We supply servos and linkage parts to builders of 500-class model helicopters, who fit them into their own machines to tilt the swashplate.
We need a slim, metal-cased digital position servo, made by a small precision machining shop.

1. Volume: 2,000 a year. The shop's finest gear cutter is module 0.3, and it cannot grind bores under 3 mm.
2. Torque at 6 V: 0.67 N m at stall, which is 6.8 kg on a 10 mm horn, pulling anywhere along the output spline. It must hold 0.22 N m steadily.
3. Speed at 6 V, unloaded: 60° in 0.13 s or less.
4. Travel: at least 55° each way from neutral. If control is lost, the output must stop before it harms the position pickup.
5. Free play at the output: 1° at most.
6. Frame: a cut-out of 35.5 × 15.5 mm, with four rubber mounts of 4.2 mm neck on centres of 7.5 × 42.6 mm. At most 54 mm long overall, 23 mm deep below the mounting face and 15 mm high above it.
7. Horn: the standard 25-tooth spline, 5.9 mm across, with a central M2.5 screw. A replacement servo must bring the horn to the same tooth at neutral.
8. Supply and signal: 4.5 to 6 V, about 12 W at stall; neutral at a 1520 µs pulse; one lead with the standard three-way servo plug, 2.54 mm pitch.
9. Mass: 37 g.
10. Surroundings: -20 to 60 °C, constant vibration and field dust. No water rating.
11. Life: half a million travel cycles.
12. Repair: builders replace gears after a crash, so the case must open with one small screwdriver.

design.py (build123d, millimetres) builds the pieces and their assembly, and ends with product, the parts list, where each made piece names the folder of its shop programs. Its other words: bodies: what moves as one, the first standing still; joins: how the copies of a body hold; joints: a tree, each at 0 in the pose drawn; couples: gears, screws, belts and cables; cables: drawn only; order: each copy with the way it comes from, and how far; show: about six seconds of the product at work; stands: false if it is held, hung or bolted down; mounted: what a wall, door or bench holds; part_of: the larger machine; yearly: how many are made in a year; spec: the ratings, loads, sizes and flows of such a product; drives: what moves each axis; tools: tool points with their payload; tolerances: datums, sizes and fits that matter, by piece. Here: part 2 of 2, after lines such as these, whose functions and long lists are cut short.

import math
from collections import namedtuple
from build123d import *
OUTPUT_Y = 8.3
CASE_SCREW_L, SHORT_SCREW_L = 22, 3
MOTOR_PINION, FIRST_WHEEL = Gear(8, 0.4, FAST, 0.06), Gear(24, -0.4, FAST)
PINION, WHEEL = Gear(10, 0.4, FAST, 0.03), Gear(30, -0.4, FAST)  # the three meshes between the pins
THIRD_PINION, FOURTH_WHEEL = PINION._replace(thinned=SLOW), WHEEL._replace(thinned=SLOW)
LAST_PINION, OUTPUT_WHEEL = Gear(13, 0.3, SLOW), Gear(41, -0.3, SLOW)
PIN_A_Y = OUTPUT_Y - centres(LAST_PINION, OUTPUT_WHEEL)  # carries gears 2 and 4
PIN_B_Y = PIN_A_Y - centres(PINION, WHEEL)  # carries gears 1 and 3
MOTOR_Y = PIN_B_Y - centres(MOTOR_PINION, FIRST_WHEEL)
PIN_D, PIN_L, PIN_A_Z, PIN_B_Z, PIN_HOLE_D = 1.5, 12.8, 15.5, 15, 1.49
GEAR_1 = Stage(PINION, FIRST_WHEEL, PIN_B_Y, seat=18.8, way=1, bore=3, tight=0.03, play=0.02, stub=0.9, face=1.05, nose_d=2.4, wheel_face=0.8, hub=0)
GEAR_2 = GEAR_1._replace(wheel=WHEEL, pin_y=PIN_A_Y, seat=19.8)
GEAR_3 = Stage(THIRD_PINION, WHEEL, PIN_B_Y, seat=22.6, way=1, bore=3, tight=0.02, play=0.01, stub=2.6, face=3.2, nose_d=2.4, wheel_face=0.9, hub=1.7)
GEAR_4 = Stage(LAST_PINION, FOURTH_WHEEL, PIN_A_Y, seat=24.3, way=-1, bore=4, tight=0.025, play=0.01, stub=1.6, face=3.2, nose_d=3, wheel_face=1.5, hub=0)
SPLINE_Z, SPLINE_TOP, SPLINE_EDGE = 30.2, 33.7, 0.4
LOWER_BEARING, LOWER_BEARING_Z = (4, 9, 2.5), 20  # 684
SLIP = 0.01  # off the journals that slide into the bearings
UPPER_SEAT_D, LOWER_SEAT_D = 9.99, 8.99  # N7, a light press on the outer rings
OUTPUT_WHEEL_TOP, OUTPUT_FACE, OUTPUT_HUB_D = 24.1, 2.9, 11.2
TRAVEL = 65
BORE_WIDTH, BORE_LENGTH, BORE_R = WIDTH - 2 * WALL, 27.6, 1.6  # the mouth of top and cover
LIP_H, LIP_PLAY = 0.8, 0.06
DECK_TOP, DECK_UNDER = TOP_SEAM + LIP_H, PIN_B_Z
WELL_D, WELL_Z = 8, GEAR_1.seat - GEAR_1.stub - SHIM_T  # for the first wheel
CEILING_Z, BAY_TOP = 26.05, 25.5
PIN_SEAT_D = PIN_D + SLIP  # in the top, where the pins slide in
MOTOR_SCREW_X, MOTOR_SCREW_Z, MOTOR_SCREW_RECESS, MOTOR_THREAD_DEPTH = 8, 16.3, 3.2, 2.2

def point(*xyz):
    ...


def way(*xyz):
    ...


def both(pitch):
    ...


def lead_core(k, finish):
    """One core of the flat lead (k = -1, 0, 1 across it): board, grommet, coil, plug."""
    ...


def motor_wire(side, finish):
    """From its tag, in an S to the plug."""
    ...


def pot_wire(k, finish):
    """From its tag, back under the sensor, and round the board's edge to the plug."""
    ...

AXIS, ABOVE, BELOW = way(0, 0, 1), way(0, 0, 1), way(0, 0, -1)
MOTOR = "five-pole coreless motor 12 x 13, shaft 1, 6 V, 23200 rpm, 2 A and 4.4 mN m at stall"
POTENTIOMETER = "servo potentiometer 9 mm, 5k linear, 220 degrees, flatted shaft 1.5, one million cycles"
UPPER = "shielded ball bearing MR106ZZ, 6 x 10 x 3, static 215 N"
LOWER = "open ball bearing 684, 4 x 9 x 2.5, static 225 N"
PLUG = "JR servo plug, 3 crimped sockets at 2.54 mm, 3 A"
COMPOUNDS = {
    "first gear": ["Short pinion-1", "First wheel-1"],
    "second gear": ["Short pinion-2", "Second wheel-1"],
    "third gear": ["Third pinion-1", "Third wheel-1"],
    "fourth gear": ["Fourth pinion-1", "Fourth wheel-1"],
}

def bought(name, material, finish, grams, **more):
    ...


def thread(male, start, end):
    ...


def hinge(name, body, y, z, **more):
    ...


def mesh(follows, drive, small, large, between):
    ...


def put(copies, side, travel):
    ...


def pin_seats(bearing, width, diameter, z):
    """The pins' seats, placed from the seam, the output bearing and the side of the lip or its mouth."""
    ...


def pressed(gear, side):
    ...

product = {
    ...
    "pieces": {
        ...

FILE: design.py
        "Case screw": bought("cross pan head screw M1.6 x 22, head 2.8, nickel plated, with locking patch", "bolt steel 23MnB4", "nickel", 0.32, threads=[thread(True, [0, 0, 0], [0, 0, -CASE_SCREW_L])]),
        "Short screw": bought("cross pan head screw M1.6 x 3, head 2.8, nickel plated, with locking patch", "bolt steel 23MnB4", "nickel", 0.07, threads=[thread(True, [0, 0, 0], [0, 0, -SHORT_SCREW_L])]),
        "Gear pin": bought("needle roller 1.5 x 12.8, hardened and ground, diameter +0/-0.002, length h13", "bearing steel 100Cr6", "steel", 0.18),
        "Thrust shim": bought("shim washer 1.6 x 2.8 x 0.1", "phosphor bronze", "bronze", 0.004),
        "Upper bearing inner": bought(UPPER, "bearing steel 100Cr6", "steel", 0.25),
        "Upper bearing outer": bought(UPPER, "bearing steel 100Cr6", "steel", 0.45),
        "Lower bearing inner": bought(LOWER, "bearing steel 100Cr6", "steel", 0.18),
        "Lower bearing outer": bought(LOWER, "bearing steel 100Cr6", "steel", 0.42),
        "Motor": bought(MOTOR, "steel DC01", "nickel", 8.2, threads=[thread(False, [x, 0, 0], [x, 0, -MOTOR_THREAD_DEPTH]) for x in both(MOTOR_SCREW_X)]),
        "Motor rotor": bought(MOTOR, "stainless steel 420", "steel", 0.1),
        "Potentiometer": bought(POTENTIOMETER, "PBT-GF30", "black plastic", 0.55),
        "Potentiometer shaft": bought(POTENTIOMETER, "brass C360", "brass", 0.2),
        "Motor socket": bought("Molex Pico-EZmate header 78171-0002, 2 ways, 3 A", "PBT-GF30", "black plastic", 0.03),
        "Motor plug": bought("Molex Pico-EZmate plug 78172-0002, 2 ways, 3 A, crimped on 28 AWG wires", "PBT-GF30", "black plastic", 0.03),
        "Sensor socket": bought("Molex Pico-EZmate header 78171-0003, 3 ways", "PBT-GF30", "black plastic", 0.04),
        "Sensor plug": bought("Molex Pico-EZmate plug 78172-0003, 3 ways, crimped on 30 AWG wires", "PBT-GF30", "black plastic", 0.04),
        "Plug housing": bought(PLUG, "PBT-GF30", "#3a3b3c plastic", 0.25),
        "Plug contact": bought(PLUG, "phosphor bronze", "tin", 0.06),
    },
    "bodies": {
        "case": ["Middle case-1"],
        "output": ["Output shaft-1", "Output wheel-1", "Coupler-1", "Potentiometer shaft-1", "Upper bearing inner-1", "Lower bearing outer-1"],
        **COMPOUNDS,
        "rotor": ["Motor rotor-1", "Motor pinion-1"],
    },
    "joins": [
        *[[*pair, "press"] for pair in COMPOUNDS.values()],
        ["Motor pinion-1", "Motor rotor-1", "press"],
        ["Output shaft-1", "Output wheel-1", "press"],
        ["Lower bearing outer-1", "Output wheel-1", "press"],
        ["Coupler-1", "Output shaft-1", "press"],
        ["Coupler-1", "Potentiometer shaft-1", "press"],
        ["Upper bearing outer-1", "Top case-1", "press"],
        ["Gear pin-1", "Middle case-1", "press"],
        ["Gear pin-2", "Middle case-1", "press"],
        *[[f"{name} socket-1", "Control board-1", "solder"] for name in ("Motor", "Sensor")],
        *[[f"{name} plug-1", f"{name} socket-1", "press"] for name in ("Motor", "Sensor")],  # a friction lock
        ["Label-1", "Top case-1", "glue"],  # self-adhesive
        ["Board pad-1", "Bottom cover-1", "glue"],  # self-adhesive
    ],
    "joints": [
        hinge("output", "output", OUTPUT_Y, OUTPUT_WHEEL_TOP, range=[-TRAVEL, TRAVEL]),  # the controller's; the stop lug lies beyond it
        hinge("fourth gear", "fourth gear", PIN_A_Y, GEAR_4.seat),
        hinge("third gear", "third gear", PIN_B_Y, GEAR_3.seat),
        hinge("second gear", "second gear", PIN_A_Y, GEAR_2.seat),
        hinge("first gear", "first gear", PIN_B_Y, GEAR_1.seat),
        hinge("rotor", "rotor", MOTOR_Y, DECK_UNDER),
    ],
    "couples": [
        mesh("fourth gear", "output", LAST_PINION, OUTPUT_WHEEL, ["Fourth pinion-1", "Output wheel-1"]),
        mesh("third gear", "fourth gear", THIRD_PINION, FOURTH_WHEEL, ["Third pinion-1", "Fourth wheel-1"]),
        mesh("second gear", "third gear", PINION, WHEEL, ["Short pinion-2", "Third wheel-1"]),
        mesh("first gear", "second gear", PINION, WHEEL, ["Short pinion-1", "Second wheel-1"]),
        mesh("rotor", "first gear", MOTOR_PINION, FIRST_WHEEL, ["Motor pinion-1", "First wheel-1"]),
    ],
    # At 6 V: 23200 rpm / 255 = 91 rpm; 4.4 mN m x 255 x 0.6 efficiency = 0.67 N m at stall, a third of it steadily.
    "drives": [{"joint": "output", "by": ["Motor-1", "Motor rotor-1"], "rated": 0.22, "peak": 0.67, "speed": 545, "brake": False}],
    "tools": [{"on": "Output shaft-1", "at": point(0, OUTPUT_Y, SPLINE_TOP), "payload_kg": 6.8}],
    # Supply: 4.5 to 6 V from the receiver, 2 A at stall, by the red and brown cores to J1 and the bridge Q1 to Q4 (4 A).
    # Logic: 3.3 V, 10 mA, from the regulator U2 to the controller U1 and the potentiometer.
    # Signal: 1520 us at neutral, by the orange core to J1 and U1.
    # Motor: from the bridge by the socket J2 (3 A), its plug and two 28 AWG wires. Sensor: by three 30 AWG wires, its plug and the socket J3 to U1's converter.
    # There is no brake and no stop button: cutting the supply stops it.
    "cables": [
        lead_core(-1, "#7c3a2e plastic"), lead_core(0, "#ee2a24 plastic"), lead_core(1, "#f88a2e plastic"),
        motor_wire(-1, "red plastic"), motor_wire(1, "black plastic"),
        pot_wire(-1, "black plastic"), pot_wire(0, "white plastic"), pot_wire(1, "red plastic"),
    ],
    "order": [
        {"put": ["Middle case-1"]},
        # The pins are pressed with an anvil under the deck. Motor and sensor come with their wires and plugs on.
        put(["Gear pin-1", "Gear pin-2"], ABOVE, 8),
        {"group": "motor", "steps": [{"put": ["Motor-1", "Motor rotor-1"]}, put(["Motor pinion-1"], ABOVE, 5)]},
        put(["@motor"], BELOW, 15),
        put(["Short screw-1", "Short screw-2"], ABOVE, 8),
        put(["Potentiometer-1", "Potentiometer shaft-1"], BELOW, 20),
        put(["Short screw-3", "Short screw-4"], BELOW, 14),
        # The coupler goes on in plain view, with the sensor at mid travel; the output follows with its lug toward the lead.
        put(["Coupler-1"], ABOVE, 5),
        put(["Thrust shim-1", "Thrust shim-2"], ABOVE, 12),
        pressed("first gear", ABOVE), put(["@first gear"], ABOVE, 12),
        pressed("second gear", ABOVE), put(["@second gear"], ABOVE, 12),
        pressed("third gear", ABOVE), put(["@third gear"], ABOVE, 12),
        {"group": "output gear", "steps": [
            {"put": ["Output wheel-1"]},
            put(["Output shaft-1"], ABOVE, 5),
            put(["Lower bearing inner-1", "Lower bearing outer-1"], BELOW, 5)]},
        put(["@output gear"], ABOVE, 12),
        pressed("fourth gear", BELOW), put(["@fourth gear"], ABOVE, 14),
        put(["Thrust shim-3", "Thrust shim-4"], ABOVE, 10),
        {"group": "top", "steps": [{"put": ["Top case-1"]}, put(["Upper bearing inner-1", "Upper bearing outer-1"], BELOW, 12)]},
        put(["@top"], ABOVE, 18),
        # The case now lies bottom up. The lead, with plug and grommet on it, was soldered to the board on the bench
        {"group": "board", "steps": [{"put": ["Control board-1"]}, put(["Motor socket-1", "Sensor socket-1"], BELOW, 4)]},
        put(["@board"], BELOW, 5),
        put(["Grommet-1"], BELOW, 5),
        put(["Motor plug-1", "Sensor plug-1"], BELOW, 4),
        {"group": "cover", "steps": [{"put": ["Bottom cover-1"]}, put(["Board pad-1"], ABOVE, 8)]},
        put(["@cover"], BELOW, 10),
        put([f"Case screw-{n}" for n in (1, 2, 3, 4)], BELOW, 25),
        put(["Label-1"], ABOVE, 6),
        put(["Plug housing-1", "Plug contact-1", "Plug contact-2", "Plug contact-3"], way(-1, 0, 0), 10),
    ],
    "show": [
        {"move": {"output": TRAVEL}, "seconds": 1.2},
        {"move": {"output": -TRAVEL}, "seconds": 2},
        {"move": {"output": 30}, "seconds": 1.6},
        {"move": {"output": 0}, "seconds": 1},
    ],
    "tolerances": {
        "Middle case": pin_seats([(LOWER_BEARING[0] - SLIP) / 2, OUTPUT_Y, LOWER_BEARING_Z + 1], BORE_WIDTH - LIP_PLAY, PIN_HOLE_D, WELL_Z - 1),
        "Top case": pin_seats([UPPER_SEAT_D / 2, OUTPUT_Y, CEILING_Z + 1], BORE_WIDTH, PIN_SEAT_D, CEILING_Z + 1),
    },
    "stands": False,  # in use it is screwed down by its tabs
    "mounted": ["Top case-1"],
    "part_of": "model helicopter",
    "spec": {
        "grams": 37, "volts": 6, "watts": 12,
        "loads": [{"joint": "output", "newton_metres": 0.67}],
    },
}
